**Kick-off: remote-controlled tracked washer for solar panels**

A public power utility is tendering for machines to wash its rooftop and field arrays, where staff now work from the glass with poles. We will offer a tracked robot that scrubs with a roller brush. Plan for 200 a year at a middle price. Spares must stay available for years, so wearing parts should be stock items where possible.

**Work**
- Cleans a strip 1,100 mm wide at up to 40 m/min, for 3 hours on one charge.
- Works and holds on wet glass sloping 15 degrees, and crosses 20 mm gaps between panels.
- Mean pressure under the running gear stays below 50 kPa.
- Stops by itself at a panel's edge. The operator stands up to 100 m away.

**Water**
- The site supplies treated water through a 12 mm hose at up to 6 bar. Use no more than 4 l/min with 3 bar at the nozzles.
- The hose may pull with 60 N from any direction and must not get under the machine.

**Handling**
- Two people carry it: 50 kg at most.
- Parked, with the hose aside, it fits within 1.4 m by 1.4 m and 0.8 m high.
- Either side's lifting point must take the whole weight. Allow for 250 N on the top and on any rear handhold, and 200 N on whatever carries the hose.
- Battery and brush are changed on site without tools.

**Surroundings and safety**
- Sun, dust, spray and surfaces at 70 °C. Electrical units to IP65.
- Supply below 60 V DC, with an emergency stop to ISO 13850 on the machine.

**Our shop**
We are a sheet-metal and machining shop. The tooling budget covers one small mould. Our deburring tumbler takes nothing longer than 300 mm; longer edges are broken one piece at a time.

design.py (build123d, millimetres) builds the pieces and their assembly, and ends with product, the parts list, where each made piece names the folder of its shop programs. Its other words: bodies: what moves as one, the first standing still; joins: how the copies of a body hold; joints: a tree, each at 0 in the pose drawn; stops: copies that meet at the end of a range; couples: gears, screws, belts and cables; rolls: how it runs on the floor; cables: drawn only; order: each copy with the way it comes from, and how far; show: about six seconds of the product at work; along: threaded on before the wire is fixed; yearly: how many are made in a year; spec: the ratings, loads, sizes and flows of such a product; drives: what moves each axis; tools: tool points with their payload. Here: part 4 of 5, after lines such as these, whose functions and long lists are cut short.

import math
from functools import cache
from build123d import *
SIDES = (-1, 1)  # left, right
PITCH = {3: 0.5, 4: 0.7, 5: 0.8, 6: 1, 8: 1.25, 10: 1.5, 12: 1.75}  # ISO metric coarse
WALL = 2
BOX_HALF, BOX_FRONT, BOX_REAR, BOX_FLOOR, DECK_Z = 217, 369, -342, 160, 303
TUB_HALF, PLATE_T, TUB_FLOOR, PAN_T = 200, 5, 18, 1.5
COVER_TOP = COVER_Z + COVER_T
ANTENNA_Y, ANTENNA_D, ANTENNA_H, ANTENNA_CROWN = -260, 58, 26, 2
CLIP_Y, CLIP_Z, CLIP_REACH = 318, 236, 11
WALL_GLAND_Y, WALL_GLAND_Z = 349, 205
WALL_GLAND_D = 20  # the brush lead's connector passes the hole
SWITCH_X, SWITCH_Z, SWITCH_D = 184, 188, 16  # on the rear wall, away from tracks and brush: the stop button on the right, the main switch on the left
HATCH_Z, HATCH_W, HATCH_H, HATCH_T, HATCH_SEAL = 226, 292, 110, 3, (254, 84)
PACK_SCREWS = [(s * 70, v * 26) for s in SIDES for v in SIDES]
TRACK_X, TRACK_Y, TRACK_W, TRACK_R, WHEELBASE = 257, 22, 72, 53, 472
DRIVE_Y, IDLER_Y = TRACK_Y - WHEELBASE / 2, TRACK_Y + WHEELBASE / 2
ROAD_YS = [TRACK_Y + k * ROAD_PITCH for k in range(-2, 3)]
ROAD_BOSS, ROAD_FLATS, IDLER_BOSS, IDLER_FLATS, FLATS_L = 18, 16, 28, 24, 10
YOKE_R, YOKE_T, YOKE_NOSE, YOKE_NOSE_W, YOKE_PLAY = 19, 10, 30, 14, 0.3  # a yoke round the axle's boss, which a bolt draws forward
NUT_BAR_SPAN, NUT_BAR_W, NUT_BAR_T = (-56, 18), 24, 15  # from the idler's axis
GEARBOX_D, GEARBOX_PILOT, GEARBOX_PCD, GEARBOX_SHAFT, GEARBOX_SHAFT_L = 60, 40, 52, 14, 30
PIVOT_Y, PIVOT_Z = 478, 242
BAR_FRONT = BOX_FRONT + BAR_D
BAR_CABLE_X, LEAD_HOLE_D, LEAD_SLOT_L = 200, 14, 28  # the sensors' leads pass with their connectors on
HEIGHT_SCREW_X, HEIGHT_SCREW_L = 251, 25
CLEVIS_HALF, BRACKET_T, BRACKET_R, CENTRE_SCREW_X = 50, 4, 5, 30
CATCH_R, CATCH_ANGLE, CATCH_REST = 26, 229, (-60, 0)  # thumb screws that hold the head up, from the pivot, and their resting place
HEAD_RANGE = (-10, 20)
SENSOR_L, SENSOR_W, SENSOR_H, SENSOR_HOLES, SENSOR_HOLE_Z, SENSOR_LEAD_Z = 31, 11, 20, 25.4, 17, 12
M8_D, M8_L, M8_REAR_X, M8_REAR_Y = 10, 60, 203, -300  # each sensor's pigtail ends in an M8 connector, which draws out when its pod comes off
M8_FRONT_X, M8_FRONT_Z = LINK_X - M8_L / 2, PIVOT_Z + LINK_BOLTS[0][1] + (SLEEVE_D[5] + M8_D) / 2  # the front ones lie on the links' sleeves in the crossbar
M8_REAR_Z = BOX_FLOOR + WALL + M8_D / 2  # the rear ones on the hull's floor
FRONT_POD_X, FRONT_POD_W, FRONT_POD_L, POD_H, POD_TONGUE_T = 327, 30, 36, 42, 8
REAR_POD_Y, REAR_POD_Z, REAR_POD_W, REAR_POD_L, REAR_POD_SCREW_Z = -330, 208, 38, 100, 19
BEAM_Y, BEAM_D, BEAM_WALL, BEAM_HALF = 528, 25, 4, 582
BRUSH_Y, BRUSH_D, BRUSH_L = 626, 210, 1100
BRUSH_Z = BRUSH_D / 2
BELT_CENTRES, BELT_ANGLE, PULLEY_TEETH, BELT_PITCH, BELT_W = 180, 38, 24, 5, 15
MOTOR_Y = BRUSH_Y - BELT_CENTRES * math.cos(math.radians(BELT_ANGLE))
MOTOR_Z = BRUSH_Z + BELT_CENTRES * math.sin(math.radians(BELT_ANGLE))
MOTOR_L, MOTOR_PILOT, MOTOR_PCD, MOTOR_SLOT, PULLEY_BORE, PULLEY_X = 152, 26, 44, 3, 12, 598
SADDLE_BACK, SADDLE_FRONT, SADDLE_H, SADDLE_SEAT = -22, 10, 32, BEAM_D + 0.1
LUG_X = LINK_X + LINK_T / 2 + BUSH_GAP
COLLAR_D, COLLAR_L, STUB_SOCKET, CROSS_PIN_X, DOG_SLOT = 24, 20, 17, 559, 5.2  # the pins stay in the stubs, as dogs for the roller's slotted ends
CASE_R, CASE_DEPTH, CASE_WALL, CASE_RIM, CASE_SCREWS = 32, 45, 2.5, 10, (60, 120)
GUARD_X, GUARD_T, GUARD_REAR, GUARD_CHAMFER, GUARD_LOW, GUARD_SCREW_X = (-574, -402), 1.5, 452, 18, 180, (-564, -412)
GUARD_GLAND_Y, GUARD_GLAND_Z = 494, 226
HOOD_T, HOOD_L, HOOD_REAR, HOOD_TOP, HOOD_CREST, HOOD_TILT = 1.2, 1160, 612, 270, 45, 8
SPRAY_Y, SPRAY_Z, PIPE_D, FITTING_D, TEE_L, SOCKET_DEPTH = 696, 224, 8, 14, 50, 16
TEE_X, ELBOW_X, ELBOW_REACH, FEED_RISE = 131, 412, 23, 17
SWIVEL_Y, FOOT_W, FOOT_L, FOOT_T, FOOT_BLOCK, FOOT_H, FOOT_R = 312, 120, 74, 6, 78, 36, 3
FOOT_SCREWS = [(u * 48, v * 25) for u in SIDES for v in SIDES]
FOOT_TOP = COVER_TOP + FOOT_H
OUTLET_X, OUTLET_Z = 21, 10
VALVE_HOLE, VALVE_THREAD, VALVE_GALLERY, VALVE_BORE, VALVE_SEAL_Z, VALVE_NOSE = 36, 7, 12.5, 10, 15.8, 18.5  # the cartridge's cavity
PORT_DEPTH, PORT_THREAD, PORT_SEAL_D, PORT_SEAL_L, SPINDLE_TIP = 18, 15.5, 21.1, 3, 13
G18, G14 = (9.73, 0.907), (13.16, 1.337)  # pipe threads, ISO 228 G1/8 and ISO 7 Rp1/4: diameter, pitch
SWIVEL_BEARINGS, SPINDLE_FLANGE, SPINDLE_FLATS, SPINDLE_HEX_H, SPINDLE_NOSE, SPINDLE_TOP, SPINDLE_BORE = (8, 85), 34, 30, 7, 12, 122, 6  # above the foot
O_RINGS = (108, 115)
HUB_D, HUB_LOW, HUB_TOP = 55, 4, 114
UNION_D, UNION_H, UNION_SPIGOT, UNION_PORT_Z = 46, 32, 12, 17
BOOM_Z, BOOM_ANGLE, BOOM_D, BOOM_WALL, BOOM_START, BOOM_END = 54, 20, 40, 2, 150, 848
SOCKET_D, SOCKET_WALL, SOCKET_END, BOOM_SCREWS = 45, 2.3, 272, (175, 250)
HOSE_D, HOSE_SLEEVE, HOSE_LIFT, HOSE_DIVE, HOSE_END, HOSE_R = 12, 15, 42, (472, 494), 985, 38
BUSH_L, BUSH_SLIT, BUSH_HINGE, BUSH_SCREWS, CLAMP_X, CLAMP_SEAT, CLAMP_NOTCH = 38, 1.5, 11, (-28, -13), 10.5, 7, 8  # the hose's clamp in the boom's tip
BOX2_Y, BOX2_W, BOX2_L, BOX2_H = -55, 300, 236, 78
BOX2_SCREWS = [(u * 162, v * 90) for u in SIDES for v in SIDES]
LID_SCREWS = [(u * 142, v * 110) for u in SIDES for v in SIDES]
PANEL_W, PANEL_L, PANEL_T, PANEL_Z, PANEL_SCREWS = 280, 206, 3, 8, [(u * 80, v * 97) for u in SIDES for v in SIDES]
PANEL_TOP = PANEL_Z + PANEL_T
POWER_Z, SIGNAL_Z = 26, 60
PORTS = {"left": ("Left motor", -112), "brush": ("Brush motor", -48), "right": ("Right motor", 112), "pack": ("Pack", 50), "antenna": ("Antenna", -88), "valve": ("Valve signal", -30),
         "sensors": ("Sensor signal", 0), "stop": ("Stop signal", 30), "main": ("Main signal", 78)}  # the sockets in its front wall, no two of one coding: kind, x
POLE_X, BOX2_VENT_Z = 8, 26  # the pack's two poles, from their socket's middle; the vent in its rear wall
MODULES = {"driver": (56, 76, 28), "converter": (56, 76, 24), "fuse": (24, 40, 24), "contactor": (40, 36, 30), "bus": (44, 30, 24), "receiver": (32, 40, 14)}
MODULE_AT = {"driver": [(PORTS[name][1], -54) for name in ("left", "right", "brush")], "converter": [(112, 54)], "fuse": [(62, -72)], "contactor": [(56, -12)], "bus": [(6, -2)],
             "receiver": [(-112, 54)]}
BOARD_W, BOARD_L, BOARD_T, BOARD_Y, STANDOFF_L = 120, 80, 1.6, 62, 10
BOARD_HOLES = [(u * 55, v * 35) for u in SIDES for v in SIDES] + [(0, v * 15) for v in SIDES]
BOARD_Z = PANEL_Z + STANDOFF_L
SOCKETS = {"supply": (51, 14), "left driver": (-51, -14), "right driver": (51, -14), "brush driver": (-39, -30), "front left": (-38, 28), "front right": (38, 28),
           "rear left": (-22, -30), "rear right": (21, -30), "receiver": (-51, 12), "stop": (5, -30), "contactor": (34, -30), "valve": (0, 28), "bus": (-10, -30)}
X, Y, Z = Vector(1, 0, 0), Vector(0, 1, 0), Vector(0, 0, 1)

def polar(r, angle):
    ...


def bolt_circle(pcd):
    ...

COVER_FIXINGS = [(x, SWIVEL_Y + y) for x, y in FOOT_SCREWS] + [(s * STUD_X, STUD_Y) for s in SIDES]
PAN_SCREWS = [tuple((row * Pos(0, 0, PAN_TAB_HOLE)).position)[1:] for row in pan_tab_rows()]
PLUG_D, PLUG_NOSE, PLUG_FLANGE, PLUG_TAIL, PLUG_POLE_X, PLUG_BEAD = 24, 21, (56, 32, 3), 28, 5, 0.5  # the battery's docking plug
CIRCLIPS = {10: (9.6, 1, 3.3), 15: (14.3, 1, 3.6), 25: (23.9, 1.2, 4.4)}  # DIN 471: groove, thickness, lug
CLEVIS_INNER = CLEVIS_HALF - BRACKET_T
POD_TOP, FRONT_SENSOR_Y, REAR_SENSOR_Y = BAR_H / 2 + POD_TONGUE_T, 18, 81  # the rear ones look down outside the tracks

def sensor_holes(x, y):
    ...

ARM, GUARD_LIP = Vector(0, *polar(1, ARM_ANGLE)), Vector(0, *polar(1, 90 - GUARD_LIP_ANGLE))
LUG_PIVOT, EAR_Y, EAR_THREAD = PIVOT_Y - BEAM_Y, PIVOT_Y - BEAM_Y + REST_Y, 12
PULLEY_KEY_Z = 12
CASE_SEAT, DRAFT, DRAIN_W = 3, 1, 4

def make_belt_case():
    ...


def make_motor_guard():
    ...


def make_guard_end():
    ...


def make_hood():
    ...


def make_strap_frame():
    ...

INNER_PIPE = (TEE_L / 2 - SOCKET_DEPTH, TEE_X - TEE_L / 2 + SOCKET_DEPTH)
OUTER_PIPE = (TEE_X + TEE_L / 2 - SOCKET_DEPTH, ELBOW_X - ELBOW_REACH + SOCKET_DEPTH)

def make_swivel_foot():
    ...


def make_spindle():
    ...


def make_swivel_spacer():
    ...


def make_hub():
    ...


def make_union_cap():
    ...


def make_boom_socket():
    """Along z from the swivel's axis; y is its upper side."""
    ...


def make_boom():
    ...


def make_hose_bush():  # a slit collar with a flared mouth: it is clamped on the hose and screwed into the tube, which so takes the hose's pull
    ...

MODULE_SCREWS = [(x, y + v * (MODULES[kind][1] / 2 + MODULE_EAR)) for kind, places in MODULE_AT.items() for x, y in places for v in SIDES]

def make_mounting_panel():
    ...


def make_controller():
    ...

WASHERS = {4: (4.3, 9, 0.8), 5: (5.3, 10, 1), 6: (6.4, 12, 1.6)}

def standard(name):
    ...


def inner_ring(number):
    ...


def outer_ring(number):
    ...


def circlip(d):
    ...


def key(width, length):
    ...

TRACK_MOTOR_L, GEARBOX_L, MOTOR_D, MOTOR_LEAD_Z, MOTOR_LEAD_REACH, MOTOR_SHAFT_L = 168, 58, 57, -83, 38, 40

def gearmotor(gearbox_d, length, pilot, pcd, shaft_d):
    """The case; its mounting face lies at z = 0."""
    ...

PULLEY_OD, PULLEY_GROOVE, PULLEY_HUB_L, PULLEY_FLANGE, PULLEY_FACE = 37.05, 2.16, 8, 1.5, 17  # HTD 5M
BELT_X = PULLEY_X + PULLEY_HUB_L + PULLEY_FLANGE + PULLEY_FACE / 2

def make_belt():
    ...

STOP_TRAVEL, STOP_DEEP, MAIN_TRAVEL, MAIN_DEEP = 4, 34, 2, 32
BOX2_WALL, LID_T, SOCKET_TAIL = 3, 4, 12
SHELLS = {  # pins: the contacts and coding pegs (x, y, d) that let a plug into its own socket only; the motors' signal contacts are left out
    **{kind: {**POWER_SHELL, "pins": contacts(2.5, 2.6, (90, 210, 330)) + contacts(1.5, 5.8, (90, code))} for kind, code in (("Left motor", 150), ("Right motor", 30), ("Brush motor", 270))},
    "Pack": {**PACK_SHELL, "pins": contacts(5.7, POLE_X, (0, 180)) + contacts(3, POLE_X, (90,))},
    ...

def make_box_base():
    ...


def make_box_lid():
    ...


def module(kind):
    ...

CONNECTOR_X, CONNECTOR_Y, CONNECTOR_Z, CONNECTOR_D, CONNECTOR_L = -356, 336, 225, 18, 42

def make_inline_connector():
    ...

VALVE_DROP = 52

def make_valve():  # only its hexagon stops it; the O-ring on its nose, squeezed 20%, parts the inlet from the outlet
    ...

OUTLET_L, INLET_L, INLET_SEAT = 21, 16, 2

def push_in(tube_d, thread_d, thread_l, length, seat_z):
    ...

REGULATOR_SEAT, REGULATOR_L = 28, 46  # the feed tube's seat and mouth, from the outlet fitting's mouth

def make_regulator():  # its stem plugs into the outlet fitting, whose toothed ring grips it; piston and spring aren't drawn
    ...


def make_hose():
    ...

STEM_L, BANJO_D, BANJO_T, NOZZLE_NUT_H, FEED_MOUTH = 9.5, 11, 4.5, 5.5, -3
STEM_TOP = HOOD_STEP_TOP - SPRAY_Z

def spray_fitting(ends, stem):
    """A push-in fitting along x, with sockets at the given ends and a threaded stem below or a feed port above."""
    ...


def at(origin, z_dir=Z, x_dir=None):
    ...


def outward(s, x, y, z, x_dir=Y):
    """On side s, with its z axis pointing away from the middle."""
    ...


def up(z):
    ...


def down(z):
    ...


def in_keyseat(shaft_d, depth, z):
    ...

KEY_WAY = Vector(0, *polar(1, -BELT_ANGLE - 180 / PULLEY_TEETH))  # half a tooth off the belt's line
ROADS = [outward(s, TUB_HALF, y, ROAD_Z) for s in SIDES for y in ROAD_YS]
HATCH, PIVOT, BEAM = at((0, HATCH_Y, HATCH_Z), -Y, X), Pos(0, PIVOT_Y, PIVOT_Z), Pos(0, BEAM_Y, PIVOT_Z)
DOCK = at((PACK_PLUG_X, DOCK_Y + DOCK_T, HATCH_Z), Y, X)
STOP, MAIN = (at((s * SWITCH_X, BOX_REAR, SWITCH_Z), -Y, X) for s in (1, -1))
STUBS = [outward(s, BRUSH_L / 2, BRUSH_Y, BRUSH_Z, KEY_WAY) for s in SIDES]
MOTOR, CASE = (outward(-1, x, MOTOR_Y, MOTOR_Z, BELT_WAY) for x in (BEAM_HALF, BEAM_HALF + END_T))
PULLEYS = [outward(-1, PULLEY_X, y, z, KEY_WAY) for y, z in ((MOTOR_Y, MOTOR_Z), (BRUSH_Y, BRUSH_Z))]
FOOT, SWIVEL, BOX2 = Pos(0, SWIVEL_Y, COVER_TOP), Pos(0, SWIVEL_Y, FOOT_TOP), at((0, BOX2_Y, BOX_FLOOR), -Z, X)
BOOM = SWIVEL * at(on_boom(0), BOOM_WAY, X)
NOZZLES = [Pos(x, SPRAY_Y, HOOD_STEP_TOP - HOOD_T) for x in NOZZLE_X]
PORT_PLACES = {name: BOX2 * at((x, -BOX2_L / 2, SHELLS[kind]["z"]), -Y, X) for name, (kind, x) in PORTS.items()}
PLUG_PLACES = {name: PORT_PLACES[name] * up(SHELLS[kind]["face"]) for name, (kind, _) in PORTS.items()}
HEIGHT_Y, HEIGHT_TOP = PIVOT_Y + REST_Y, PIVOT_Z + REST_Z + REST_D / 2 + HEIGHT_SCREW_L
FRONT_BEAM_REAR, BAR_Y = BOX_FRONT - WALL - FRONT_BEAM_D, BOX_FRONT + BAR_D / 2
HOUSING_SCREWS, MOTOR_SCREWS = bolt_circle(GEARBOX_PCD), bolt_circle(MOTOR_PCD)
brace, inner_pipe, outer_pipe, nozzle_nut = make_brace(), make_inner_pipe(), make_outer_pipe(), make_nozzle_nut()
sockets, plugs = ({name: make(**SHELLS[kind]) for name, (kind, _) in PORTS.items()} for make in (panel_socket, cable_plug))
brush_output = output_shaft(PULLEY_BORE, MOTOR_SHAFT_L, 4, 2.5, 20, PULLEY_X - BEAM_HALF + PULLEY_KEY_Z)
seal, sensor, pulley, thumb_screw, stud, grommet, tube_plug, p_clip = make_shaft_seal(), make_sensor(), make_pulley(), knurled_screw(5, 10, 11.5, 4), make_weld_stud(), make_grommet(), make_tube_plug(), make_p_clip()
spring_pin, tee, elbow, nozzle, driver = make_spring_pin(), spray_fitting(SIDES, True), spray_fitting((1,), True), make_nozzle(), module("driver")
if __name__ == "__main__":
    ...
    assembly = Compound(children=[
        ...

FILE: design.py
        *[place * at((-COLLAR_D / 2, 0, CROSS_PIN_X - BRUSH_L / 2), X) * spring_pin for place in STUBS],  # Cross pin
        MOTOR * gearmotor(52, MOTOR_L, MOTOR_PILOT, MOTOR_PCD, PULLEY_BORE),  # Brush gearmotor-1
        outward(-1, BEAM_HALF, MOTOR_Y, MOTOR_Z, KEY_WAY) * brush_output,  # Brush gearmotor output-1
        *[CASE * Pos(x, y, 0) * standard("Motor washer") for x, y in MOTOR_SCREWS],  # Motor washer
        *[CASE * Pos(x, y, WASHERS[5][2]) * standard("Motor screw") for x, y in MOTOR_SCREWS],  # Motor screw
        *[place * in_keyseat(PULLEY_BORE, 2.5, PULLEY_KEY_Z) * key(4, 20) for place in PULLEYS],  # Pulley key
        *[place * pulley for place in PULLEYS],  # Pulley
        *[place * at(way * (r + 5) + Z * PULLEY_HUB_L / 2, way) * standard("Pulley screw") for place in PULLEYS for way, r in ((X, PULLEY_BORE / 2 + 1.5), (Y, PULLEY_BORE / 2))],  # Pulley screw
        MOTOR * Pos(BELT_CENTRES / 2, 0, BELT_X - BEAM_HALF) * make_belt(),  # Belt-1
        CASE * make_belt_case(),  # Belt case-1
        *[CASE * Pos(u, 0, CASE_SEAT) * standard("Case screw") for u in CASE_SCREWS],  # Case screw
        BEAM * Pos(GUARD_X[1], 0, 0) * make_motor_guard(),  # Motor guard-1
        BEAM * Pos(GUARD_X[1], 0, 0) * make_guard_end(),  # Guard end-1
        *[BEAM * at((x, 0, 0), GUARD_LIP, X) * up(BEAM_D / 2 + GUARD_T) * standard("Guard washer") for x in GUARD_SCREW_X],  # Guard washer
        *[BEAM * at((x, 0, 0), GUARD_LIP, X) * up(BEAM_D / 2 + GUARD_T + WASHERS[4][2]) * standard("Guard screw") for x in GUARD_SCREW_X],  # Guard screw
        at((CONNECTOR_X, CONNECTOR_Y, CONNECTOR_Z), Y) * make_inline_connector(),  # Inline connector-1
        BEAM * make_hood(),  # Hood-1
        BEAM * make_strap_frame(),  # Strap frame-1
        Pos(0, SPRAY_Y, SPRAY_Z) * spray_fitting(SIDES, False),  # Feed fitting-1
        *[Pos(s * TEE_X, SPRAY_Y, SPRAY_Z) * tee for s in SIDES],  # Branch tee
        *[at((s * ELBOW_X, SPRAY_Y, SPRAY_Z), Z, -s * X) * elbow for s in SIDES],  # Spray elbow
        *[outward(s, INNER_PIPE[0], SPRAY_Y, SPRAY_Z) * inner_pipe for s in SIDES],  # Inner pipe
        *[outward(s, OUTER_PIPE[0], SPRAY_Y, SPRAY_Z) * outer_pipe for s in SIDES],  # Outer pipe
        *[place * nozzle for place in NOZZLES],  # Nozzle
        *[place * down(-BANJO_T) * nozzle_nut for place in NOZZLES],  # Nozzle nut

        FOOT * make_swivel_foot(),  # Swivel foot-1
        *[FOOT * Pos(x, y, FOOT_T) * standard("Foot screw") for x, y in FOOT_SCREWS],  # Foot screw
        FOOT * at((FOOT_BLOCK / 2, 0, OUTLET_Z), X) * standard("Foot plug"),  # Foot plug-1
        FOOT * make_valve(),  # Water valve-1
        FOOT * up(VALVE_SEAL_Z) * standard("Valve O-ring"),  # Valve O-ring-1
        FOOT * at((OUTLET_X, FOOT_L / 2, OUTLET_Z), Y, X) * push_in(PIPE_D, G18[0], 6, OUTLET_L, 2.5),  # Outlet fitting-1
        FOOT * at((OUTLET_X, FOOT_L / 2 + OUTLET_L, OUTLET_Z), Y, X) * make_regulator(),  # Regulator-1
        SWIVEL * make_spindle(),  # Spindle-1
        SWIVEL * up(-PORT_SEAL_L / 2) * standard("Spindle O-ring"),  # Spindle O-ring-1
        *[SWIVEL * up(z) * standard("O-ring") for z in O_RINGS],  # O-ring
        *[SWIVEL * up(z) * outer_ring("6805") for z in SWIVEL_BEARINGS],  # Swivel bearing outer
        *[SWIVEL * up(z) * inner_ring("6805") for z in SWIVEL_BEARINGS],  # Swivel bearing inner
        SWIVEL * up(SWIVEL_BEARINGS[0] + 7) * make_swivel_spacer(),  # Swivel spacer-1
        SWIVEL * up(SWIVEL_BEARINGS[1] + 7) * circlip(25),  # Swivel circlip-1
        SWIVEL * make_hub(),  # Hub-1
        SWIVEL * up(HUB_TOP) * make_union_cap(),  # Union cap-1
        SWIVEL * at((0, HUB_D / 2, HUB_TOP - UNION_SPIGOT / 2), Y) * standard("Union screw"),  # Union screw-1
        SWIVEL * at((0, -UNION_D / 2, HUB_TOP + UNION_PORT_Z), -Y, X) * push_in(HOSE_D, G14[0], 8, INLET_L, INLET_SEAT),  # Inlet fitting-1
        BOOM * make_boom_socket(),  # Boom socket-1
        BOOM * make_boom(),  # Boom-1
        BOOM * up(BOOM_END) * make_hose_bush(),  # Hose bush-1
        *[BOOM * at((CLAMP_X, -CLAMP_SEAT, BOOM_END + z), -Y) * standard("Clamp screw") for z in BUSH_SCREWS],  # Clamp screw
        *[BOOM * at((0, -BOOM_D / 2, BOOM_END + z), -Y) * standard("Bush screw") for z in BUSH_SCREWS],  # Bush screw
        *[BOOM * at((0, -SOCKET_D / 2, z), -Y) * standard("Boom screw") for z in BOOM_SCREWS],  # Boom screw
        SWIVEL * make_hose(),  # Supply hose-1

        BOX2 * make_box_base(),  # Control box-1
        BOX2 * up(BOX2_H) * make_box_lid(),  # Control box lid-1
        *[BOX2 * Pos(x, y, BOX2_WALL) * standard("Box screw") for x, y in BOX2_SCREWS],  # Box screw
        *[BOX2 * Pos(x, y, BOX2_H + LID_T) * standard("Lid screw") for x, y in LID_SCREWS],  # Lid screw
        PORT_PLACES["left"] * sockets["left"],  # Left motor socket-1
        PORT_PLACES["right"] * sockets["right"],  # Right motor socket-1
        PORT_PLACES["brush"] * sockets["brush"],  # Brush motor socket-1
        PORT_PLACES["pack"] * sockets["pack"],  # Pack socket-1
        PORT_PLACES["sensors"] * sockets["sensors"],  # Sensor signal socket-1
        PORT_PLACES["stop"] * sockets["stop"],  # Stop signal socket-1
        PORT_PLACES["main"] * sockets["main"],  # Main signal socket-1
        PORT_PLACES["valve"] * sockets["valve"],  # Valve signal socket-1
        PORT_PLACES["antenna"] * sockets["antenna"],  # Antenna socket-1
        PLUG_PLACES["left"] * plugs["left"],  # Left motor plug-1
        PLUG_PLACES["right"] * plugs["right"],  # Right motor plug-1
        PLUG_PLACES["brush"] * plugs["brush"],  # Brush motor plug-1
        PLUG_PLACES["pack"] * plugs["pack"],  # Pack plug-1
        PLUG_PLACES["sensors"] * plugs["sensors"],  # Sensor signal plug-1
        PLUG_PLACES["stop"] * plugs["stop"],  # Stop signal plug-1
        PLUG_PLACES["main"] * plugs["main"],  # Main signal plug-1
        PLUG_PLACES["valve"] * plugs["valve"],  # Valve signal plug-1
        PLUG_PLACES["antenna"] * plugs["antenna"],  # Antenna plug-1
        BOX2 * up(PANEL_Z) * make_mounting_panel(),  # Mounting panel-1
        *[BOX2 * Pos(x, y, PANEL_TOP) * standard("Panel screw") for x, y in PANEL_SCREWS],  # Panel screw
        *[BOX2 * Pos(x, BOARD_Y + y, PANEL_Z) * standard("Standoff") for x, y in BOARD_HOLES],  # Standoff
        BOX2 * Pos(0, BOARD_Y, BOARD_Z) * make_controller(),  # Controller-1
        *[BOX2 * Pos(x, BOARD_Y + y, BOARD_Z + BOARD_T) * standard("Board screw") for x, y in BOARD_HOLES],  # Board screw
        *[BOX2 * Pos(x, y, PANEL_TOP) * driver for x, y in MODULE_AT["driver"]],  # Motor driver
        *[BOX2 * Pos(x, y, PANEL_TOP) * module("converter") for x, y in MODULE_AT["converter"]],  # Converter
        *[BOX2 * Pos(x, y, PANEL_TOP) * module("fuse") for x, y in MODULE_AT["fuse"]],  # Fuse block
        *[BOX2 * Pos(x, y, PANEL_TOP) * module("contactor") for x, y in MODULE_AT["contactor"]],  # Contactor
        *[BOX2 * Pos(x, y, PANEL_TOP) * module("bus") for x, y in MODULE_AT["bus"]],  # Bus block
        *[BOX2 * Pos(x, y, PANEL_TOP) * module("receiver") for x, y in MODULE_AT["receiver"]],  # Receiver
        *[BOX2 * Pos(x, y, PANEL_TOP + 2) * standard("Module screw") for x, y in MODULE_SCREWS],  # Module screw
    ])


# ---------------------------------------------------------------- product

BLACK, WHITE, ORANGE, STAINLESS, ANODISED = "#303133 paint", "#ececee paint", "#e08a2e paint", "stainless steel", "#303133 anodised"
SHEET, BAR, TUBE, STEEL, ACETAL = "aluminium 5052-H32", "aluminium 6061-T6", "aluminium 6063-T6", "stainless steel 304", "acetal (POM)"
MADE = {
    (SHEET, BLACK): ["Hull tray", "Hull side", "Deck", "Track plate", "Belly pan", "Battery cradle", "Dock plate", "Hatch", "Clevis", "Fork", "Left end plate", "Right end plate", "Brace", "Motor guard", "Guard end",
                     "Pod shield"],
    (SHEET, WHITE): ["Cover", "Hood", "Strap frame"],
    (SHEET, "aluminium"): ["Mounting panel"],
    (BAR, BLACK): ["Grip foot", "Link", "Bridge", "Barrel", "Centre saddle", "Left lug", "Right lug", "Beam", "Hub", "Boom socket", "Front pod", "Rear pod", "Tension block", "Cross member"],
    (BAR, ORANGE): ["Rear grip"],
    ("aluminium 6061-T4", ORANGE): ["Side handle"],
    (BAR, ANODISED): ["Tension yoke", "Nut bar", "Drive housing", "Drive cap", "Bearing cap", "Swivel foot"],
    (BAR, "aluminium"): ["Drive wheel", "Drive spacer", "Stub spacer", "Swivel spacer"],
    (TUBE, BLACK): ["Side rail", "Deck beam", "Front beam", "Crossbar", "Boom"],
    (TUBE, ANODISED): ["Inner pipe", "Outer pipe"],
    (STEEL, STAINLESS): ["Road axle", "Idler axle", "Drive shaft", "Side pin", "Centre pin", "Idle stub", "Drive stub", "Spindle"],
    (ACETAL, "#b9bbbd plastic"): ["Idler", "Road wheel"],
    (ACETAL, "#2c2d2f plastic"): ["Hose bush"],
    ("ASA", "#2c2d2f plastic"): ["Belt case"],
    ("foam", "black rubber"): ["Cover gasket", "Hatch gasket"],  # soft EPDM foam, self-adhesive
    ("brass C360", "#b3a27a brass"): ["Union cap"],
    ("FR4", "green"): ["Controller"]}


def thread(male, d, start, end, pitch=None):
    return {"male": male, "d": d, "pitch": pitch or PITCH[d], "from": list(start), "to": list(end)}


def unit(name, material, finish, grams, threads=(), **more):
    return {"bought": name, "material": material, "finish": finish, "grams": grams, **({"threads": list(threads)} if threads else {}), **more}


def face_threads(pcd):
    return [thread(False, 5, (x, y, 0), (x, y, -11)) for x, y in bolt_circle(pcd)]


TRACK_UNIT = "brushless gear motor 24 V 150 W 3000 rpm, 20:1 planetary, Hall sensors, spring-applied brake, IP65"
BRUSH_UNIT = "brushless gear motor 24 V 200 W 3000 rpm, 6:1 planetary, Hall sensors, IP65"
STOP_UNIT, MAIN_UNIT = "emergency stop button 16 mm, 40 mm head, twist release, sealed contacts 2 NC 5 A", "latching push switch 16 mm, 5 A, IP67"
BOX_UNIT, NICKEL, DARK = "gasketed aluminium enclosure 300 x 236 x 82, IP65, supplied with its holes tapped", "nickel", "#2c2d2f plastic"
NOZZLE_UNIT = "flat fan nozzle 65 degrees, 0.9 l/min at 3 bar, angled, on an M6 banjo with cap nut and face seals"
CONNECTORS = {  # grams of socket and plug
    **{f"{name} motor": (f"3 power poles 25 A and 7 signal poles, coding {k + 1}, IP67", "pa6", DARK, 14, 35) for k, name in enumerate(("Left", "Right", "Brush"))},
    "Pack": ("2 poles 80 A, 60 V, polarised, touch-proof, IP67", "pa6", DARK, 45, 70), "Sensor signal": ("M12, A-coded, 8 poles 2 A, IP67", "brass", NICKEL, 15, 25),
    "Stop signal": ("M8, A-coded, 4 poles 4 A, IP67", "brass", NICKEL, 5, 6), "Main signal": ("M8, A-coded, 3 poles 4 A, IP67", "brass", NICKEL, 5, 6),
    "Valve signal": ("M8, B-coded, 5 poles 3 A, IP67", "brass", NICKEL, 5, 6), "Antenna": ("coaxial, 9 across, IP67", "brass", NICKEL, 4, 4)}


def connector(kind):
    (rating, material, finish, *grams), shell = CONNECTORS[kind], SHELLS[kind]
    face, reach = shell["face"], shell["reach"]
    return {f"{kind} socket": unit(f"keyed panel socket, {rating}", material, finish, grams[0], [thread(True, shell["thread"], (0, 0, 0), (0, 0, -SOCKET_TAIL), shell["pitch"]),
                                                                                                thread(False, shell["mate"], (0, 0, face), (0, 0, face - reach - 0.5), 1)]),
            f"{kind} plug": unit(f"keyed plug with screw ring, {rating}", material, finish, grams[1], [thread(True, shell["mate"], (0, 0, 0), (0, 0, -reach), 1)])}


BOUGHT = {
    "Track gearmotor": unit(TRACK_UNIT, "steel", "black paint", 2050, face_threads(GEARBOX_PCD)),
    "Track gearmotor output": unit(TRACK_UNIT, "steel", "bright steel", 46),
    "Brush gearmotor": unit(BRUSH_UNIT, "steel", "black paint", 1550, face_threads(MOTOR_PCD)),
    "Brush gearmotor output": unit(BRUSH_UNIT, "steel", "bright steel", 43),
    "Gearmotor key": unit("parallel key DIN6885 A 5 x 5 x 20, steel C45", "steel C45", "bright steel", 3.7),
    "Wheel key": unit("parallel key DIN6885 A 5 x 5 x 32, stainless", "stainless steel 316", STAINLESS, 6.1),
    "Pulley key": unit("parallel key DIN6885 A 4 x 4 x 20, steel C45", "steel C45", "bright steel", 2.4),
    "Cross pin": unit("slotted spring pin ISO 8752 5 x 24, heavy duty, stainless", "stainless spring steel 301", STAINLESS, 2.2),
    "Shaft seal": unit("rotary shaft seal 25 x 38 x 7, type A, nbr", "rubber NBR", "black rubber", 9),
    "Wheel washer": unit("large washer ISO7093 M8, 24 x 2, stainless", STEEL, STAINLESS, 6.2),
    "Cover stop": unit("shim ring DIN 988 10 x 16 x 2, stainless", STEEL, STAINLESS, 1.9),
    "Hatch stop": unit("shim ring DIN 988 6 x 12 x 2, stainless", STEEL, STAINLESS, 1.3),
    "Rail sleeve": unit("aluminium spacer 10 x 6.4 x 13", "aluminium 6061", "aluminium", 1.6),
    "Clevis sleeve": unit("aluminium spacer 10 x 6.4 x 22", "aluminium 6061", "aluminium", 2.8),
    "Link sleeve": unit("aluminium spacer 8 x 5.3 x 22", "aluminium 6061", "aluminium", 1.7),
    "Beam sleeve": unit("aluminium spacer 10 x 6.4 x 17", "aluminium 6061", "aluminium", 2.1),
    "Track": unit("endless timing belt HTD 8M-1224, 72 wide, aramid cords, nylon-faced teeth, with notched guide and milled EPDM backing", "rubber EPDM", "black rubber", 880),
    "Pod washer": unit("large washer ISO7093 M5, 15 x 1, stainless", STEEL, STAINLESS, 1.2),
    **{f"{name} circlip": unit(f"shaft circlip DIN 471 {d} x {CIRCLIPS[d][1]}, stainless", "stainless spring steel 301", STAINLESS, grams, flexible=True)
       for name, d, grams in (("Road", 10, 0.4), ("Idler", 15, 0.7), ("Brush", 15, 0.7), ("Drive", 25, 1.9), ("Swivel", 25, 1.9))},
    **{f"{name} bearing {part}": {"bought": f"BEARING {number}"}  # stainless, sealed on both sides, clearance C3
       for name, number in (("Road", "6000"), ("Idler", "6002"), ("Drive", "6805"), ("Brush", "6002"), ("Swivel", "6805")) for part in ("inner", "outer")},
    "Lug bush": unit("flanged plain bush 10 x 12 x 10, flange 18, plastic", "filled pa6 with solid lubricant", "dark grey plastic", 0.7),
    "Pulley": unit("timing pulley HTD 5M, 24 teeth, 15 mm belt, bore 12, keyway", "aluminium 6061", "aluminium", 59,
                   [thread(False, 5, (7.8, 0, 4), (13.5, 0, 4)), thread(False, 5, (0, 6, 4), (0, 13.5, 4))]),
    "Belt": unit("timing belt round-tooth 5 mm, 15 wide, endless, 480 long, 96 teeth", "rubber", "black rubber", 24, flexible=True),
    "Brush roller": unit("roller brush 210 x 1100, nylon on a PVC core, slotted axle ends 16", "nylon", "#dededf plastic", 2600),
    "Thumb screw": unit("knurled thumb screw M5 x 10, with collar and locking patch, head 20 x 11.5", "stainless steel 303", STAINLESS, 15, [thread(True, 5, (0, 0, 0), (0, 0, -10))]),
    "Hand screw": unit("knurled thumb screw DIN 464 M4 x 12, with locking patch", "stainless steel 303", STAINLESS, 8, [thread(True, 4, (0, 0, 0), (0, 0, -12))]),
    "Wave spring": unit("crest-to-crest wave spring for a 32 bore, 9 free, 60 N at 5, stainless", "stainless spring steel 301", STAINLESS, 2.5),
    "Weld stud": unit("weld stud M5 x 16 with large flange 9, aluminium AlMg3", "aluminium 5052-H32", "aluminium", 0.9, [thread(True, 5, (0, 0, 2), (0, 0, 16))]),
    "Grommet": unit("slit sleeved rubber grommet for a 14 mm hole, 3 mm panel, 3 mm cable, 24 long", "rubber", "black rubber", 3, flexible=True),
    "Tube plug": unit("shallow end plug for tube 40 x 25 x 3", "polyethylene", DARK, 3),
    "P-clip": unit("nylon cable clip for 3 mm cable, M5 hole", "pa6", DARK, 0.6),
    "Low gland": unit("low cable gland M12 x 1.5, cable 5 to 7.2 mm, nickel-plated brass, IP68", "brass", NICKEL, 9, [thread(True, 12, (0, 0, 0), (0, 0, -10), 1.5)]),
    "Split gland": unit("split cable gland M20 x 1.5 for leads with their plugs on, cable 7 mm, IP65", "pa6", DARK, 7, [thread(True, WALL_GLAND_D, (0, 0, 0), (0, 0, -10), 1.5)]),
    "Blanking plug": unit("blanking plug M20 x 1.5", "pa6", DARK, 4, [thread(True, WALL_GLAND_D, (0, 0, 0), (0, 0, -10), 1.5)]),
    "Wall nut": unit("gland lock nut M20 x 1.5, 23 across, nickel-plated brass", "brass", NICKEL, 5, [thread(False, WALL_GLAND_D, (0, 0, 0), (0, 0, 4), 1.5)]),
    "Sensor connector": unit("moulded inline plug and socket M8, 3 poles, IP67", "TPU", DARK, 8),
    "Vent plug": unit("membrane vent plug M12 x 1.5, IP67", "brass", NICKEL, 10, [thread(True, 12, (0, 0, 0), (0, 0, -10), 1.5)]),
    "Inline connector": unit("sealed inline plug and socket, 3 power poles 25 A and 5 signal poles, IP67", "pa6", DARK, 22),
    "Antenna": unit("puck antenna 433 MHz, M12 stud, IP67", "abs", "#c9cacc satin silver paint", 70, [thread(True, 12, (0, 0, 0), (0, 0, -14), 1.5)]),
    "Edge sensor": unit("laser distance switch 24 V 0.7 W, 30 to 600 mm, with M8 pigtail, IP67", "abs", DARK, 15,
                        [thread(False, 3, a, b) for a, b in zip(sensor_holes(-SENSOR_W / 2, 0), sensor_holes(SENSOR_W / 2, 0))]),
    "Battery": unit("lithium-ion battery pack 8S 33.6 V 20 Ah, 40 A, 60 A peak, in a sealed case with protection board, thermistor, 70 A fuse, charge gauge and docking socket", "abs", "#27415e plastic", 4000,
                    [thread(False, 5, (x, y, 0), (x, y, 11)) for x, y in PACK_SCREWS]),
    "Battery plug": unit("self-aligning docking plug, 2 poles 80 A, with 50 N detent, IP67", "pa6", DARK, 45),
    "Stop switch": unit(STOP_UNIT, "pa6", "yellow plastic", 12, [thread(True, SWITCH_D, (0, 0, 0), (0, 0, -12), 1)]),
    "Stop button": unit(STOP_UNIT, "pa6", "red plastic", 6),
    "Stop switch nut": unit(STOP_UNIT, "pa6", DARK, 1.5, [thread(False, SWITCH_D, (0, 0, 0), (0, 0, 4), 1)]),
    "Main switch": unit(MAIN_UNIT, STEEL, STAINLESS, 15, [thread(True, SWITCH_D, (0, 0, 0), (0, 0, -12), 1)]),
    "Main button": unit(MAIN_UNIT, STEEL, STAINLESS, 3),
    "Main switch nut": unit(MAIN_UNIT, "brass", NICKEL, 3.5, [thread(False, SWITCH_D, (0, 0, 0), (0, 0, 4), 1)]),
    "Control box": unit(BOX_UNIT, "aluminium", "light grey paint", 1150,
                        [*(thread(False, 4, (x, y, BOX2_H), (x, y, BOX2_H - 12)) for x, y in LID_SCREWS), *(thread(False, 4, (x, y, PANEL_Z), (x, y, PANEL_Z - 6)) for x, y in PANEL_SCREWS),
                         *(thread(False, SHELLS[kind]["thread"], *((x, y - BOX2_L / 2, SHELLS[kind]["z"]) for y in (0, BOX2_WALL)), SHELLS[kind]["pitch"]) for kind, x in PORTS.values())]),
    **{name: piece for kind in CONNECTORS for name, piece in connector(kind).items()},
    "Control box lid": unit(BOX_UNIT, "aluminium", "light grey paint", 450),
    "Motor driver": unit("brushless motor driver 18 to 50 V, 10 A, 20 A peak, Hall inputs, brake output, plug-in terminals", "aluminium", "black anodised aluminium", 130),
    "Converter": unit("buck-boost converter 18 to 36 V in, 24 V 3 A out, plug-in terminals", "aluminium", "aluminium", 120),
    "Fuse block": unit("fuse block 58 V with fuses 60 A and 4 A", "pa6", DARK, 35),
    "Contactor": unit("DC contactor 80 A 60 V, coil 24 V 2 W", "pa6", DARK, 90),
    "Bus block": unit("two-pole distribution block 80 A 58 V with blade fuses 3 x 25 A and 2 A", "pa6", "grey plastic", 40),
    "Receiver": unit("two-way radio receiver 433 MHz 5 V 0.2 W, serial port, 150 m", "abs", DARK, 20),
    "Water valve": unit("cartridge solenoid valve for water, 2/2 closed at rest, 24 V 5 W, M16 x 1.5 with face seal, 10 bar, IP65", "brass", "black plastic", 130,
                        [thread(True, 16, (0, 0, 0), (0, 0, VALVE_THREAD - 0.5), 1.5)]),
    "Outlet fitting": unit("push-in water fitting G1/8 with face seal, 8 mm tube, 10 bar", "brass", NICKEL, 16, [thread(True, G18[0], (0, 0, 0), (0, 0, -6), G18[1])]),
    "Inlet fitting": unit("push-in water fitting R1/4, taper thread with sealant, 12 mm tube, 10 bar", "pom", DARK, 6, [thread(True, G14[0], (0, 0, 0), (0, 0, -8), G14[1])]),
    "Supply hose": unit("polyurethane hose 12 x 8 with wear sleeve, 10 bar", "TPU", "#e08a2e plastic", 110, tube=HOSE_D, flexible=True),
    "Regulator": unit("inline water pressure regulator, adjustable 1 to 4 bar, 8 mm stem and push-in outlet, 10 bar", "pom", DARK, 40),
    "Feed fitting": unit("push-in tee 8 mm with angled branch, 10 bar", "pom", DARK, 12),
    "Branch tee": unit("push-in branch tee 8 mm, M6 stem, 10 bar", "pom", DARK, 12, [thread(True, 6, (0, 0, STEM_TOP), (0, 0, STEM_TOP - STEM_L))]),

    "Spray elbow": unit("push-in elbow 8 mm, M6 stem, 10 bar", "pom", DARK, 9, [thread(True, 6, (0, 0, STEM_TOP), (0, 0, STEM_TOP - STEM_L))]),
    "Nozzle": unit(NOZZLE_UNIT, "brass", "brass", 3.5),
    "Nozzle nut": unit(NOZZLE_UNIT, "brass", "brass", 2, [thread(False, 6, (0, 0, 0), (0, 0, NOZZLE_NUT_H - 1))])}
PLANNED_THREADS = {
    "Clevis": [thread(False, 5, (s * CLEVIS_HALF, *polar(CATCH_R, CATCH_ANGLE)), (s * CLEVIS_INNER, *polar(CATCH_R, CATCH_ANGLE))) for s in SIDES],
    **{f"{hand} lug": [thread(False, 6, (s * (HEIGHT_SCREW_X - LUG_X), EAR_Y, SADDLE_H / 2), (s * (HEIGHT_SCREW_X - LUG_X), EAR_Y, SADDLE_H / 2 - EAR_THREAD))] for hand, s in zip(("Left", "Right"), SIDES)},
    "Tension yoke": [thread(False, 5, (YOKE_NOSE, 0, YOKE_T / 2), (IDLER_BOSS / 2, 0, YOKE_T / 2))],
    "Centre pin": [thread(True, 8, (0, 0, -18), (0, 0, -2.5))], "Barrel": [thread(False, 8, (0, 0, s * CLEVIS_INNER), (0, 0, s * (CLEVIS_INNER - 17))) for s in SIDES],
    "Idler axle": [thread(True, 12, (0, 0, -PLATE_T - NUT_BAR_T - 1), (0, 0, -3.5))], "Nut bar": [thread(False, 12, (0, 0, 0), (0, 0, -NUT_BAR_T))],
    "Spindle": [thread(True, 20, (0, 0, -SPINDLE_TIP), (0, 0, -PORT_SEAL_L), 1.5)], "Swivel foot": [thread(False, 20, (0, 0, FOOT_H - PORT_SEAL_L), (0, 0, FOOT_H - PORT_THREAD), 1.5)]}
DARK_FASTENERS = ("Link bolt", "Link nut", "Height nut", "O-ring", "Spindle O-ring", "Valve O-ring")


def copies(name, count=1, first=1):
    return [f"{name}-{first + k}" for k in range(count)]


def of_side(k, name, count=1):
    """The copies on the left (k = 0) or right (k = 1), or of the k-th wheel."""
    return copies(name, count, k * count + 1)


def pairs(firsts, seconds, how):
    """Joins each of the firsts to its share of the seconds."""
    return [[a, seconds[k * len(seconds) // len(firsts)], how] for k, a in enumerate(firsts)]


def put(names, way=None, travel=30, **more):
    step = {"put": [names] if isinstance(names, str) else names, **more}
    return step if way is None else {**step, "from": list(way), "travel": travel}


def group(name, steps, way=None, travel=30, **more):
    return [{"group": name, "steps": steps}, put("@" + name, way, travel, **more)]


def hinge(name, on, place, axis=-X, **more):
    return {"name": name, "type": "hinge", "on": on, "moves": name, "at": list(place), "axis": list(axis), **more}


HANDS = list(enumerate(zip(("left", "right"), SIDES)))
ROAD_NAMES = [f"{hand} road wheel {n + 1}" for _, (hand, _) in HANDS for n in range(len(ROAD_YS))]
HEIGHT_TURNS = 5

bodies = {
    "frame": ["Hull tray-1"],
    **{f"{hand} drive": [*(c for name in ("Track gearmotor output", "Gearmotor key", "Drive shaft", "Drive spacer", "Drive circlip", "Wheel key", "Drive wheel", "Wheel washer", "Wheel screw") for c in of_side(k, name)),
                         *of_side(k, "Drive bearing inner", 2)] for k, (hand, _) in HANDS},
    **{f"{hand} idler": [*of_side(k, "Idler"), *of_side(k, "Idler bearing outer", 2)] for k, (hand, _) in HANDS},
    **{name: [*of_side(k, "Road wheel"), *of_side(k, "Road bearing outer", 2)] for k, name in enumerate(ROAD_NAMES)},
    "head": [c for name, count in {
        "Beam": 1, "Fork": 1, "Centre saddle": 1, "Fork washer": 2, "Fork screw": 2, "Left lug": 1, "Right lug": 1, "Lug bush": 2, "Lug screw": 4, "Left end plate": 1,
        "Right end plate": 1, "Brace": 2, "Brace screw": 2, "Brace foot screw": 2, "Drive cap": 1, "Bearing cap": 1, "Cap screw": 4, "Hand screw": 2, "Wave spring": 1, "Brush bearing outer": 3, "Brush gearmotor": 1,
        "Motor washer": 4, "Motor screw": 4, "Belt": 1, "Belt case": 1, "Case screw": 2, "Motor guard": 1, "Guard end": 1, "Guard washer": 2, "Guard screw": 2, "Hood": 1, "Strap frame": 1,
        "Feed fitting": 1, "Branch tee": 2, "Spray elbow": 2, "Inner pipe": 2, "Outer pipe": 2, "Nozzle": 4, "Nozzle nut": 4}.items() for c in copies(name, count)] + ["Low gland-1", "Gland nut-2"],
    **{f"{hand} height screw": of_side(k, "Height screw") for k, (hand, _) in HANDS},
    **{f"{hand} height nut": of_side(k, "Height nut") for k, (hand, _) in HANDS},
    "brush motor": ["Brush gearmotor output-1", "Pulley key-1", "Pulley-1", *of_side(0, "Pulley screw", 2)],
    "brush": ["Brush roller-1", "Drive stub-1", "Stub spacer-1", "Idle stub-1", *copies("Cross pin", 2), *copies("Brush bearing inner", 3), *copies("Brush circlip", 2), "Pulley key-2", "Pulley-2", *of_side(1, "Pulley screw", 2)],
    "boom": ["Hub-1", *copies("Swivel bearing outer", 2), "Union cap-1", "Union screw-1", "Inlet fitting-1", "Boom socket-1", "Boom-1", "Hose bush-1", *copies("Boom screw", 2), "Supply hose-1",
             *copies("Clamp screw", 2), *copies("Bush screw", 2)],
    "stop button": ["Stop button-1"], "main button": ["Main button-1"]}

# The head's weight holds it on the two height screws; after 3.7 turns up it lies on its stop. They also turn down two turns from here, to lift the brush 15 mm; only their way up is listed
joints = [
    *(hinge(f"{hand} drive", "frame", (s * TRACK_X, DRIVE_Y, TRACK_R)) for _, (hand, s) in HANDS),
    *(hinge(f"{hand} idler", "frame", (s * TRACK_X, IDLER_Y, TRACK_R)) for _, (hand, s) in HANDS),
    *(hinge(name, "frame", (place * up(TRACK_X - TUB_HALF)).position) for name, place in zip(ROAD_NAMES, ROADS)),
    hinge("head", "frame", (0, PIVOT_Y, PIVOT_Z), X, range=list(HEAD_RANGE), holds_by="load", after={f"{hand} height screw": 360 * HEIGHT_TURNS for _, (hand, _) in HANDS}),
    *({**hinge(f"{hand} height screw", "head", (s * HEIGHT_SCREW_X, HEIGHT_Y, PIVOT_Z), Z, range=[0, 360 * HEIGHT_TURNS], after={f"{hand} height nut": 180},
               holds_by=[*of_side(k, "Height nut"), f"{hand.title()} lug-1"]), "type": "screw", "pitch": PITCH[6]} for k, (hand, s) in HANDS),
    *({**hinge(f"{hand} height nut", f"{hand} height screw", (s * HEIGHT_SCREW_X, HEIGHT_Y, PIVOT_Z), Z, range=[0, 360]), "type": "screw", "pitch": PITCH[6]} for _, (hand, s) in HANDS),
    hinge("brush motor", "head", (-BELT_X, MOTOR_Y, MOTOR_Z), X),
    hinge("brush", "head", (0, BRUSH_Y, BRUSH_Z), X),
    hinge("boom", "frame", (0, SWIVEL_Y, FOOT_TOP), Z),
    {**hinge("stop button", "frame", STOP.position, Y, range=[0, STOP_TRAVEL]), "type": "slide"},
    {**hinge("main button", "frame", MAIN.position, Y, range=[0, MAIN_TRAVEL]), "type": "slide"}]

# The welds are TIG, stitched on thin sheet and laid outside the battery's cradle; the hood is spot welded, and the studs are set by capacitor discharge.
# Threads that stay shut in service and have no lock nut are set in medium thread locker, and those that carry water in sealant; neither is listed
joins = [
    *pairs([*copies("Hull side", 2), *copies("Track plate", 2), "Deck-1", "Battery cradle-1", "Dock plate-1"], ["Hull tray-1"], "weld"), *pairs([*copies("Hull side", 2), *copies("Deck beam", 2)], ["Deck-1"], "weld"),
    *([beam, side, "weld"] for beam in (*copies("Deck beam", 2), "Front beam-1") for side in copies("Hull side", 2)), ["Front beam-1", "Hull tray-1", "weld"],
    *pairs(copies("Tension block", 2), copies("Track plate", 2), "weld"), *([member, plate, "weld"] for member in copies("Cross member", 2) for plate in copies("Track plate", 2)),
    ["Dock plate-1", "Battery cradle-1", "weld"], *pairs(copies("Side rail", 2), copies("Hull side", 2), "weld"), *pairs(copies("Weld stud", 2), ["Cover-1"], "weld"),
    *pairs(["Left end plate-1", "Right end plate-1"], ["Beam-1"], "weld"), ["Guard end-1", "Motor guard-1", "weld"], ["Strap frame-1", "Hood-1", "weld"], ["Boom socket-1", "Hub-1", "weld"],
    *pairs([*copies("Hatch clinch nut", 4), *copies("Floor clinch nut", 4)], ["Hull tray-1"], "press"),
    *pairs(copies("Side clinch nut", 2), copies("Hull side", 2), "press"), *pairs(copies("Deck clinch nut", 4), ["Deck-1"], "press"), *pairs(copies("Standoff", len(BOARD_HOLES)), ["Mounting panel-1"], "press"),
    *pairs(copies("Grommet", 2), ["Front beam-1"], "snap"), *pairs(copies("Tube plug", 2), ["Crossbar-1"], "press"), *pairs(copies("Pan clinch nut", 2 * len(PAN_SCREWS)), ["Belly pan-1"], "press"),
    *pairs(["Hatch gasket-1", *copies("Hatch stop", 4)], ["Hatch-1"], "glue"), *pairs(["Cover gasket-1", *copies("Cover stop", len(COVER_FIXINGS))], ["Deck-1"], "glue"),
    ["Swivel foot-1", "Cover-1", "glue"],  # bedded in sealant round the valve's hole: cover and swivel lift off as one
    *pairs([f"Sensor connector-{k}" for k in (1, 1, 2, 2)], [f"Link sleeve-{k}" for k in (1, 3, 5, 7)], "rests"), *pairs(copies("Sensor connector", 2, 3), ["Hull tray-1"], "rests"),
    ["Battery plug-1", "Battery-1", "snap"], ["Hose bush-1", "Supply hose-1", "clamp"],
    *pairs(copies("Drive bearing inner", 4), copies("Drive shaft", 2), "press"),
    *pairs(copies("Shaft seal", 2), copies("Drive housing", 2), "press"),
    *pairs(copies("Road bearing outer", 20), copies("Road wheel", 10), "press"), *pairs(copies("Idler bearing outer", 4), copies("Idler", 2), "press"),
    *pairs(copies("Brush bearing inner", 3), ["Drive stub-1", "Idle stub-1"], "press"), *pairs(copies("Swivel bearing outer", 2), ["Hub-1"], "press"),
    *pairs(copies("Rest pin", 2), copies("Link", 2), "press"), *pairs(copies("Cross pin", 2), ["Drive stub-1", "Idle stub-1"], "press"),
    *pairs(copies("Lug bush", 2), ["Left lug-1", "Right lug-1"], "press"),
    # push-in fittings, which grip with a toothed ring and let go by hand
    *pairs(copies("Inner pipe", 2), ["Feed fitting-1"], "press"), *pairs(copies("Inner pipe", 2), copies("Branch tee", 2), "press"),
    *pairs(copies("Outer pipe", 2), copies("Branch tee", 2), "press"), *pairs(copies("Outer pipe", 2), copies("Spray elbow", 2), "press"), ["Supply hose-1", "Inlet fitting-1", "press"], ["Regulator-1", "Outlet fitting-1", "press"]]


def lead(d, corners, body="frame", radius=None, finish="black rubber"):
    """A cable along straight runs, with its corners rounded."""
    points, radius = [Vector(c) for c in corners], radius or 4 * d
    ways = [(b - a).normalized() for a, b in zip(points, points[1:])]
    through = [(points[0], ways[0])]
    for p, before, after in zip(points[1:], ways, ways[1:]):
        reach = radius * math.tan(math.radians(before.get_angle(after)) / 2)
        through += [(p - before * reach, before), (p + after * reach, after)]
    through.append((points[-1], ways[-1]))
    through = [step for k, step in enumerate(through) if k == 0 or (step[0] - through[k - 1][0]).length > 1]
    return {"d": d, "finish": finish, "through": [[body, list(p), list(way)] for p, way in through]}


def joined(first, second):
    return {**first, "through": first["through"] + second["through"]}


def in_box(x, y, z):
    return (BOX2 * Pos(x, y, z)).position


def socket(name):
    return in_box(SOCKETS[name][0], BOARD_Y + SOCKETS[name][1], BOARD_Z + BOARD_T + 7)


def terminal(kind, x=0, y=0, z=None, k=0):
    """On a module's top, or this far from the box's floor."""
    return in_box(MODULE_AT[kind][k][0] + x, MODULE_AT[kind][k][1] + y, z or PANEL_TOP + MODULES[kind][2])


def flank(kind, u, v, along=0, z=POWER_Z, k=0):
    """On the side of a module that looks along (u, v)."""
    return terminal(kind, u * MODULES[kind][0] / 2 + abs(v) * along, v * MODULES[kind][1] / 2 + abs(u) * along, z, k)


def tail(name, more=0, across=0):
    return (PORT_PLACES[name] * up(-SOCKET_TAIL - more)).position + X * across


def level(p, z):
    return Vector(p.X, p.Y, z)


def arch(d, a, b, z):
    return lead(d, [a, level(a, BOX_FLOOR - z), level(b, BOX_FLOOR - z), b], radius=3.5 * d, finish="grey plastic")


def signal_wire(name, end, across=0, drop=0):
    return lead(3, [tail(name, 0, across), tail(name, 8, across), level(end, tail(name).Z - drop), end], radius=10.5, finish="grey plastic")


def driver_feed(k, s, along):
    """Plus and minus, from the bus block's side s to a driver."""
    runs = [(flank("bus", s, 0, along, POWER_Z + v * 4), flank("driver", 0, 1, 0, POWER_Z + v * 4, k)) for v in SIDES]
    return [lead(3.6, [a, (b.X, a.Y, a.Z), b], finish=finish) for (a, b), finish in zip(runs, (RED, "black plastic"))]


def from_plug(name, y, z, across=0):
    """The corners from a plug, forward to y and up or down to z."""
    shell = SHELLS[PORTS[name][0]]
    start = (PORT_PLACES[name] * up(shell["face"] + shell["length"])).position + X * across
    return [start, (start.X, y, start.Z), (start.X, y, z)]


def battery_core(s, finish):
    pole, corners = (DOCK * Pos(s * PLUG_POLE_X, 0, PLUG_TAIL)).position, from_plug("pack", TURN_Y, HATCH_Z, s * POLE_X)
    return lead(8, [*corners, (corners[0].X, TURN_Y - 60, HATCH_Z), pole + Y * 40, pole], finish=finish)


def track_motor_lead(hand):
    return lead(8, [*from_plug(hand, TURN_Y, TRACK_R), (PORTS[hand][1], DRIVE_Y + MOTOR_LEAD_REACH, TRACK_R)])


def front_sensor_leads(s):
    """The harness's branch, with a loop in the crossbar that lets its connector out at the open end, and the sensor's pigtail."""
    clip, high, near, far, low = s * (BOX_HALF - WALL - 3), CLIP_Z + CLIP_REACH, BAR_Y, BAR_Y + 5, M8_FRONT_Z - PIVOT_Z
    loop = [(s * x, y, PIVOT_Z + z) for x, y, z in ((BAR_CABLE_X, near, 0), (160, near, 0), (145, near, 11), (110, near, 11), (110, far, -11), (145, far, -11), (160, far, 0), (210, far, 0), (230, BAR_Y, low),
                                                    (M8_FRONT_X, BAR_Y, low))]
    return [lead(3, [*from_plug("sensors", TURN_Y + 16, high, s * BRANCH_X[0]), (s * 150, 268, high), (clip, 268, high), (clip, CLIP_Y + 9, high), (s * BAR_CABLE_X, FRONT_BEAM_REAR - 6, PIVOT_Z), *loop], radius=10.5),
            lead(3, [(s * (M8_FRONT_X + M8_L), BAR_Y, M8_FRONT_Z), (s * FRONT_POD_X, BAR_Y, M8_FRONT_Z), (s * FRONT_POD_X, BAR_FRONT + FRONT_SENSOR_Y - SENSOR_L / 2, PIVOT_Z)], radius=10.5)]


def rear_sensor_leads(s):
    """The harness's branch, with a bight that lets its connector out through the wall, and the sensor's pigtail."""
    bight = [(s * x, y, M8_REAR_Z) for x, y in ((120, M8_REAR_Y), (150, M8_REAR_Y), (150, -200), (M8_REAR_X, -200), (M8_REAR_X, M8_REAR_Y + M8_L))]
    return [lead(3, [*from_plug("sensors", 132, 176, s * BRANCH_X[1]), (s * 20, 100, 176), (s * 120, 20, 176), *bight]),
            lead(3, [(s * M8_REAR_X, M8_REAR_Y, M8_REAR_Z), (s * M8_REAR_X, REAR_POD_Y, M8_REAR_Z), (s * M8_REAR_X, REAR_POD_Y, REAR_POD_Z), (s * (BOX_HALF + REAR_SENSOR_Y - SENSOR_L / 2), REAR_POD_Y, REAR_POD_Z)],
                 radius=10.5)]


def switch_lead(name, y, s, deep):
    return lead(4, [*from_plug(name, y, SWITCH_Z), (s * SWITCH_X, y, SWITCH_Z), (s * SWITCH_X, BOX_REAR + deep, SWITCH_Z)])


FEED_Z, TURN_Y, RED = COVER_TOP + OUTLET_Z, 152, "red plastic"
FEED_Y = SWIVEL_Y + FOOT_L / 2 + OUTLET_L + REGULATOR_SEAT + 2  # the feed tube begins in the regulator
BRANCH_X = (1.6, 4.8)  # the front and the rear branches of the sensors' harness, side by side in their one plug

# Pack rail: battery, 24 to 33.6 V, 40 A, 60 A peak, with its own 70 A fuse: docking plug (80 A), two cores of 10 mm2 that never move, one polarised plug (80 A), fuse (60 A), contactor (80 A, plus only)
#   and bus block; from there a 25 A fuse and two cores of 2.5 mm2 to each of three drivers.
#   The drivers chop it to the motors' 24 V: tracks 7.5 A, 18 A peak; brush 10 A, 20 A peak. With the pack down to 24 V they draw 25 A together, and 56 A at their peak.
#   Each driver reaches its motor's phases, Hall sensors and, on the tracks, its brake through one hybrid cable with a 25 A plug; each of the three has its own coding.
#   The tracks' enable lifts their brakes; the brush has an enable of its own, so that it can run with the tracks braked.
# 24 V rail: converter, 3 A, fed through the 4 A fuse and the main switch, whose M8 plug (4 A) carries only this rail, about 0.5 A: controller, four edge sensors, contactor coil, water valve.
#   The sensors share one harness and one M12 plug; each branch is cut to reach its own corner only. Stop button, main switch and valve have M8 plugs of 4, 3 and 5 poles.
# 5 V rail: the controller's regulator, 0.1 A: microcontroller, receiver.
# The controller reads the pack's voltage behind the main switch and sends the charge to the handset. It charges the drivers' capacitors through 22 ohms (bus block, 2 A fuse)
#   before it closes the contactor, and does not start if the bus stays live while the contactor should be open.
# The stop button has two contacts: one lies in the contactor coil's feed, the other gates both enables in hardware. Either stops all three motors and closes the track brakes.
cables = [
    battery_core(-1, "black rubber"), battery_core(1, RED),
    lead(8, [tail("pack", 0, POLE_X), flank("fuse", 0, -1, -4)], finish=RED),
    lead(8, [flank("fuse", 0, 1), flank("contactor", 0, -1, 6)], finish=RED),
    lead(8, [flank("contactor", -1, 0, 4), flank("bus", 1, 0, -6)], finish=RED),
    lead(8, [tail("pack", 0, -POLE_X), tail("pack", 20, -POLE_X), flank("bus", 0, -1, 2) + Y * 25, flank("bus", 0, -1, 2)], radius=28),  # the return
    *driver_feed(0, -1, 9), *driver_feed(1, 1, 11), *driver_feed(2, -1, 2),
    *(lead(8, [flank("driver", 0, -1, k=k), tail(name)]) for k, name in enumerate(("left", "right", "brush"))),
    arch(3, terminal("fuse", 6, 12), terminal("converter", 0, -24), 46),
    arch(3, terminal("bus", 14, 4), terminal("converter", -12, -24), 47),  # the converter's return
    arch(3, socket("supply"), terminal("converter", -12, 20), 48),
    arch(3, socket("left driver"), terminal("driver", 12, 28), 52),
    arch(3, socket("right driver"), terminal("driver", -12, 28, k=1), 52),
    arch(3, socket("brush driver"), terminal("driver", 6, 28, k=2), 52),
    arch(4, socket("receiver"), terminal("receiver", 7, 12), 46),
    arch(3, socket("contactor"), terminal("contactor", 8, 8), 54),
    arch(3, socket("bus"), terminal("bus", -14, 4), 47),
    *(signal_wire("sensors", socket(f"{end} {hand}"), s * x) for end, x in zip(("rear", "front"), BRANCH_X) for _, (hand, s) in HANDS),
    *(signal_wire(name, socket(name), drop=14) for name in ("stop", "valve")),
    signal_wire("main", terminal("fuse", 2, -2)), signal_wire("antenna", terminal("receiver", 7, -10)),
    *(track_motor_lead(hand) for _, (hand, _) in HANDS),
    lead(7, [*from_plug("brush", TURN_Y, WALL_GLAND_Z), (-150, WALL_GLAND_Y, WALL_GLAND_Z), (-BOX_HALF, WALL_GLAND_Y, WALL_GLAND_Z), (-236, WALL_GLAND_Y, WALL_GLAND_Z),
             (CONNECTOR_X, 280, CONNECTOR_Z), (CONNECTOR_X, CONNECTOR_Y, CONNECTOR_Z)], radius=24),
    joined(lead(7, [(CONNECTOR_X, CONNECTOR_Y + CONNECTOR_L, CONNECTOR_Z), (CONNECTOR_X, CONNECTOR_Y + CONNECTOR_L + 20, CONNECTOR_Z)]),
           lead(7, [(CONNECTOR_X, GUARD_GLAND_Y - 30, GUARD_GLAND_Z), (CONNECTOR_X, GUARD_GLAND_Y, GUARD_GLAND_Z), (MOTOR_L - BEAM_HALF, GUARD_GLAND_Y, GUARD_GLAND_Z)], "head", 30)),
    *(cable for s in SIDES for cable in front_sensor_leads(s) + rear_sensor_leads(s)),
    switch_lead("stop", 190, 1, STOP_DEEP), switch_lead("main", 215, -1, MAIN_DEEP),
    # these two have slack enough to stand the cover on its edge
    lead(3, [*from_plug("antenna", 140, 278), (-180, 100, 278), (-180, -200, 278), (-110, -200, 278), (-110, 40, 278), (-30, 40, 278), (0, ANTENNA_Y, 278), (0, ANTENNA_Y, COVER_TOP)]),
    lead(4, [*from_plug("valve", 255, 190), (170, SWIVEL_Y - 24, 190), (170, SWIVEL_Y + 24, 190), (0, SWIVEL_Y, 190), (0, SWIVEL_Y, COVER_TOP - VALVE_DROP)]),
    joined(lead(PIPE_D, [(OUTLET_X, FEED_Y, FEED_Z), (OUTLET_X, FEED_Y + 25, FEED_Z)]),  # the water's feed tube
           lead(PIPE_D, [(OUTLET_X, HOOD_REAR - 20, HOOD_TOP + 30), (OUTLET_X, HOOD_REAR + 30, HOOD_TOP + 20), (OUTLET_X, SPRAY_Y, SPRAY_Z + FEED_RISE), (FEED_MOUTH - 12, SPRAY_Y, SPRAY_Z + FEED_RISE)], "head", 26))]


def bearing(name, k):
    return [f"{name} bearing {part}-{k}" for part in ("outer", "inner")]


def inside(s, across, along=0):
    """The way out of the hull from a wall on side s."""
    return [[-s * across, 0, 0], *([[0, along, 0]] if along else []), [0, 0, DECK_Z + 20]]


def running_gear(k, hand, s):
    out, both = s * X, lambda name, n: [c for j in range(n * k, n * k + n) for c in of_side(j, name)]
    steps = group(f"{hand} gearmotor", [put([*of_side(k, "Track gearmotor"), *of_side(k, "Track gearmotor output")]), put(of_side(k, "Gearmotor key"), Y, 10)], path=[[-s * 31, 0, 0], [0, 0, -100]])
    steps += group(f"{hand} drive unit", [put(of_side(k, "Drive shaft")), put(bearing("Drive", 2 * k + 1), out, 90), put(of_side(k, "Drive spacer"), out, 90), put(of_side(k, "Drive housing"), out, 90),
                                          put(bearing("Drive", 2 * k + 2), out, 60), put(of_side(k, "Drive circlip"), out, 55), put(of_side(k, "Shaft seal"), out, 50), put(of_side(k, "Wheel key"), Y, 10)], out, 40)
    steps += [put(of_side(k, "Housing screw", 4), out, 90), put(of_side(k, "Drive wheel"), out, 70), put(of_side(k, "Wheel washer"), out, 15), put(of_side(k, "Wheel screw"), out),
              put(both("Road axle", 5), out), put(both("Road nut", 5), path=[[-s * 20, 0, 0], [0, 0, -40]]), put(of_side(k, "Nut bar"), path=[[-s * 5, 0, 0], [0, 0, -60]]), put(of_side(k, "Idler axle"), out),
              put(of_side(k, "Guide screw", 2), out, 100), put(of_side(k, "Tension yoke"), out, 100)]
    for name, j in [("Idler", k), *(("Road", 5 * k + n) for n in range(5))]:
        wheel = of_side(j, name if name == "Idler" else "Road wheel")
        steps += group(wheel[0], [put(wheel), put(bearing(name, 2 * j + 1), -out, 25), put(bearing(name, 2 * j + 2), out, 25)], out, 80)
    return steps + [put([*both("Road circlip", 5), *of_side(k, "Idler circlip")], out, 15),
                    put(of_side(k, "Track"), in_place="wound"),  # slipped over the wheels with the idler 24 mm back
                    put(of_side(k, "Tension bolt"), Y, 40)]


def side_fittings(k, hand, s):
    out = s * X
    return [put(of_side(k, "Side handle"), out), put(of_side(k, "Handle screw", 2), path=inside(s, 60)), put(of_side(k, "Clip screw"), out, 15),
            put(of_side(k, "P-clip"), path=inside(s, 50, -120)), put(of_side(k, "Clip nut"), path=inside(s, 50, -120)), put("Blanking plug-1" if k else "Split gland-1", out, 15), put(of_side(k, "Wall nut"), path=inside(s, 50, -120)),
            put(of_side(k + 2, "Sensor connector"), path=[[0, 0, 10], [-s * 60, 0, 0], [0, 0, DECK_Z]]),
            *group(f"{hand} rear pod", [put(of_side(k, "Rear pod")), put(of_side(k + 2, "Edge sensor"), -Z), put(of_side(k + 2, "Sensor screw", 2), -Y, 25)], out, 15), put(of_side(k, "Rear pod screw"), out, 55)]


def bar_fittings(k, hand, s):
    out = s * X
    return [put(of_side(k, "Link sleeve", 4), Y), *group(f"{hand} link", [put(of_side(k, "Link")), put(of_side(k, "Rest pin"), -out, 20)], Y), put(of_side(k, "Link bolt", 4), -Y, 45), put(of_side(k, "Link nut", 4), path=[[0, 15, 0], [0, 0, 60]]),
            *group(f"{hand} front pod", [put(of_side(k, "Front pod")), put(of_side(k, "Edge sensor"), -Z), put(of_side(k, "Sensor screw", 2), out, 25),
                                         put(of_side(k, "Pod shield"), Z, 60), put(of_side(k, "Shield screw", 2), Z, 10)], Z, 55),
            put(of_side(k, "Pod washer"), Z, 10), put(of_side(k, "Front pod screw"), Z, 25), put(of_side(k, "Front pod nut"), path=[[0, 0, -10], [s * 25, 0, 0]]), put(of_side(k, "Pod bolt"), -Y, 40),
            put(of_side(k, "Sensor connector"), out, 95), put(of_side(k, "Tube plug"), out, 10)]
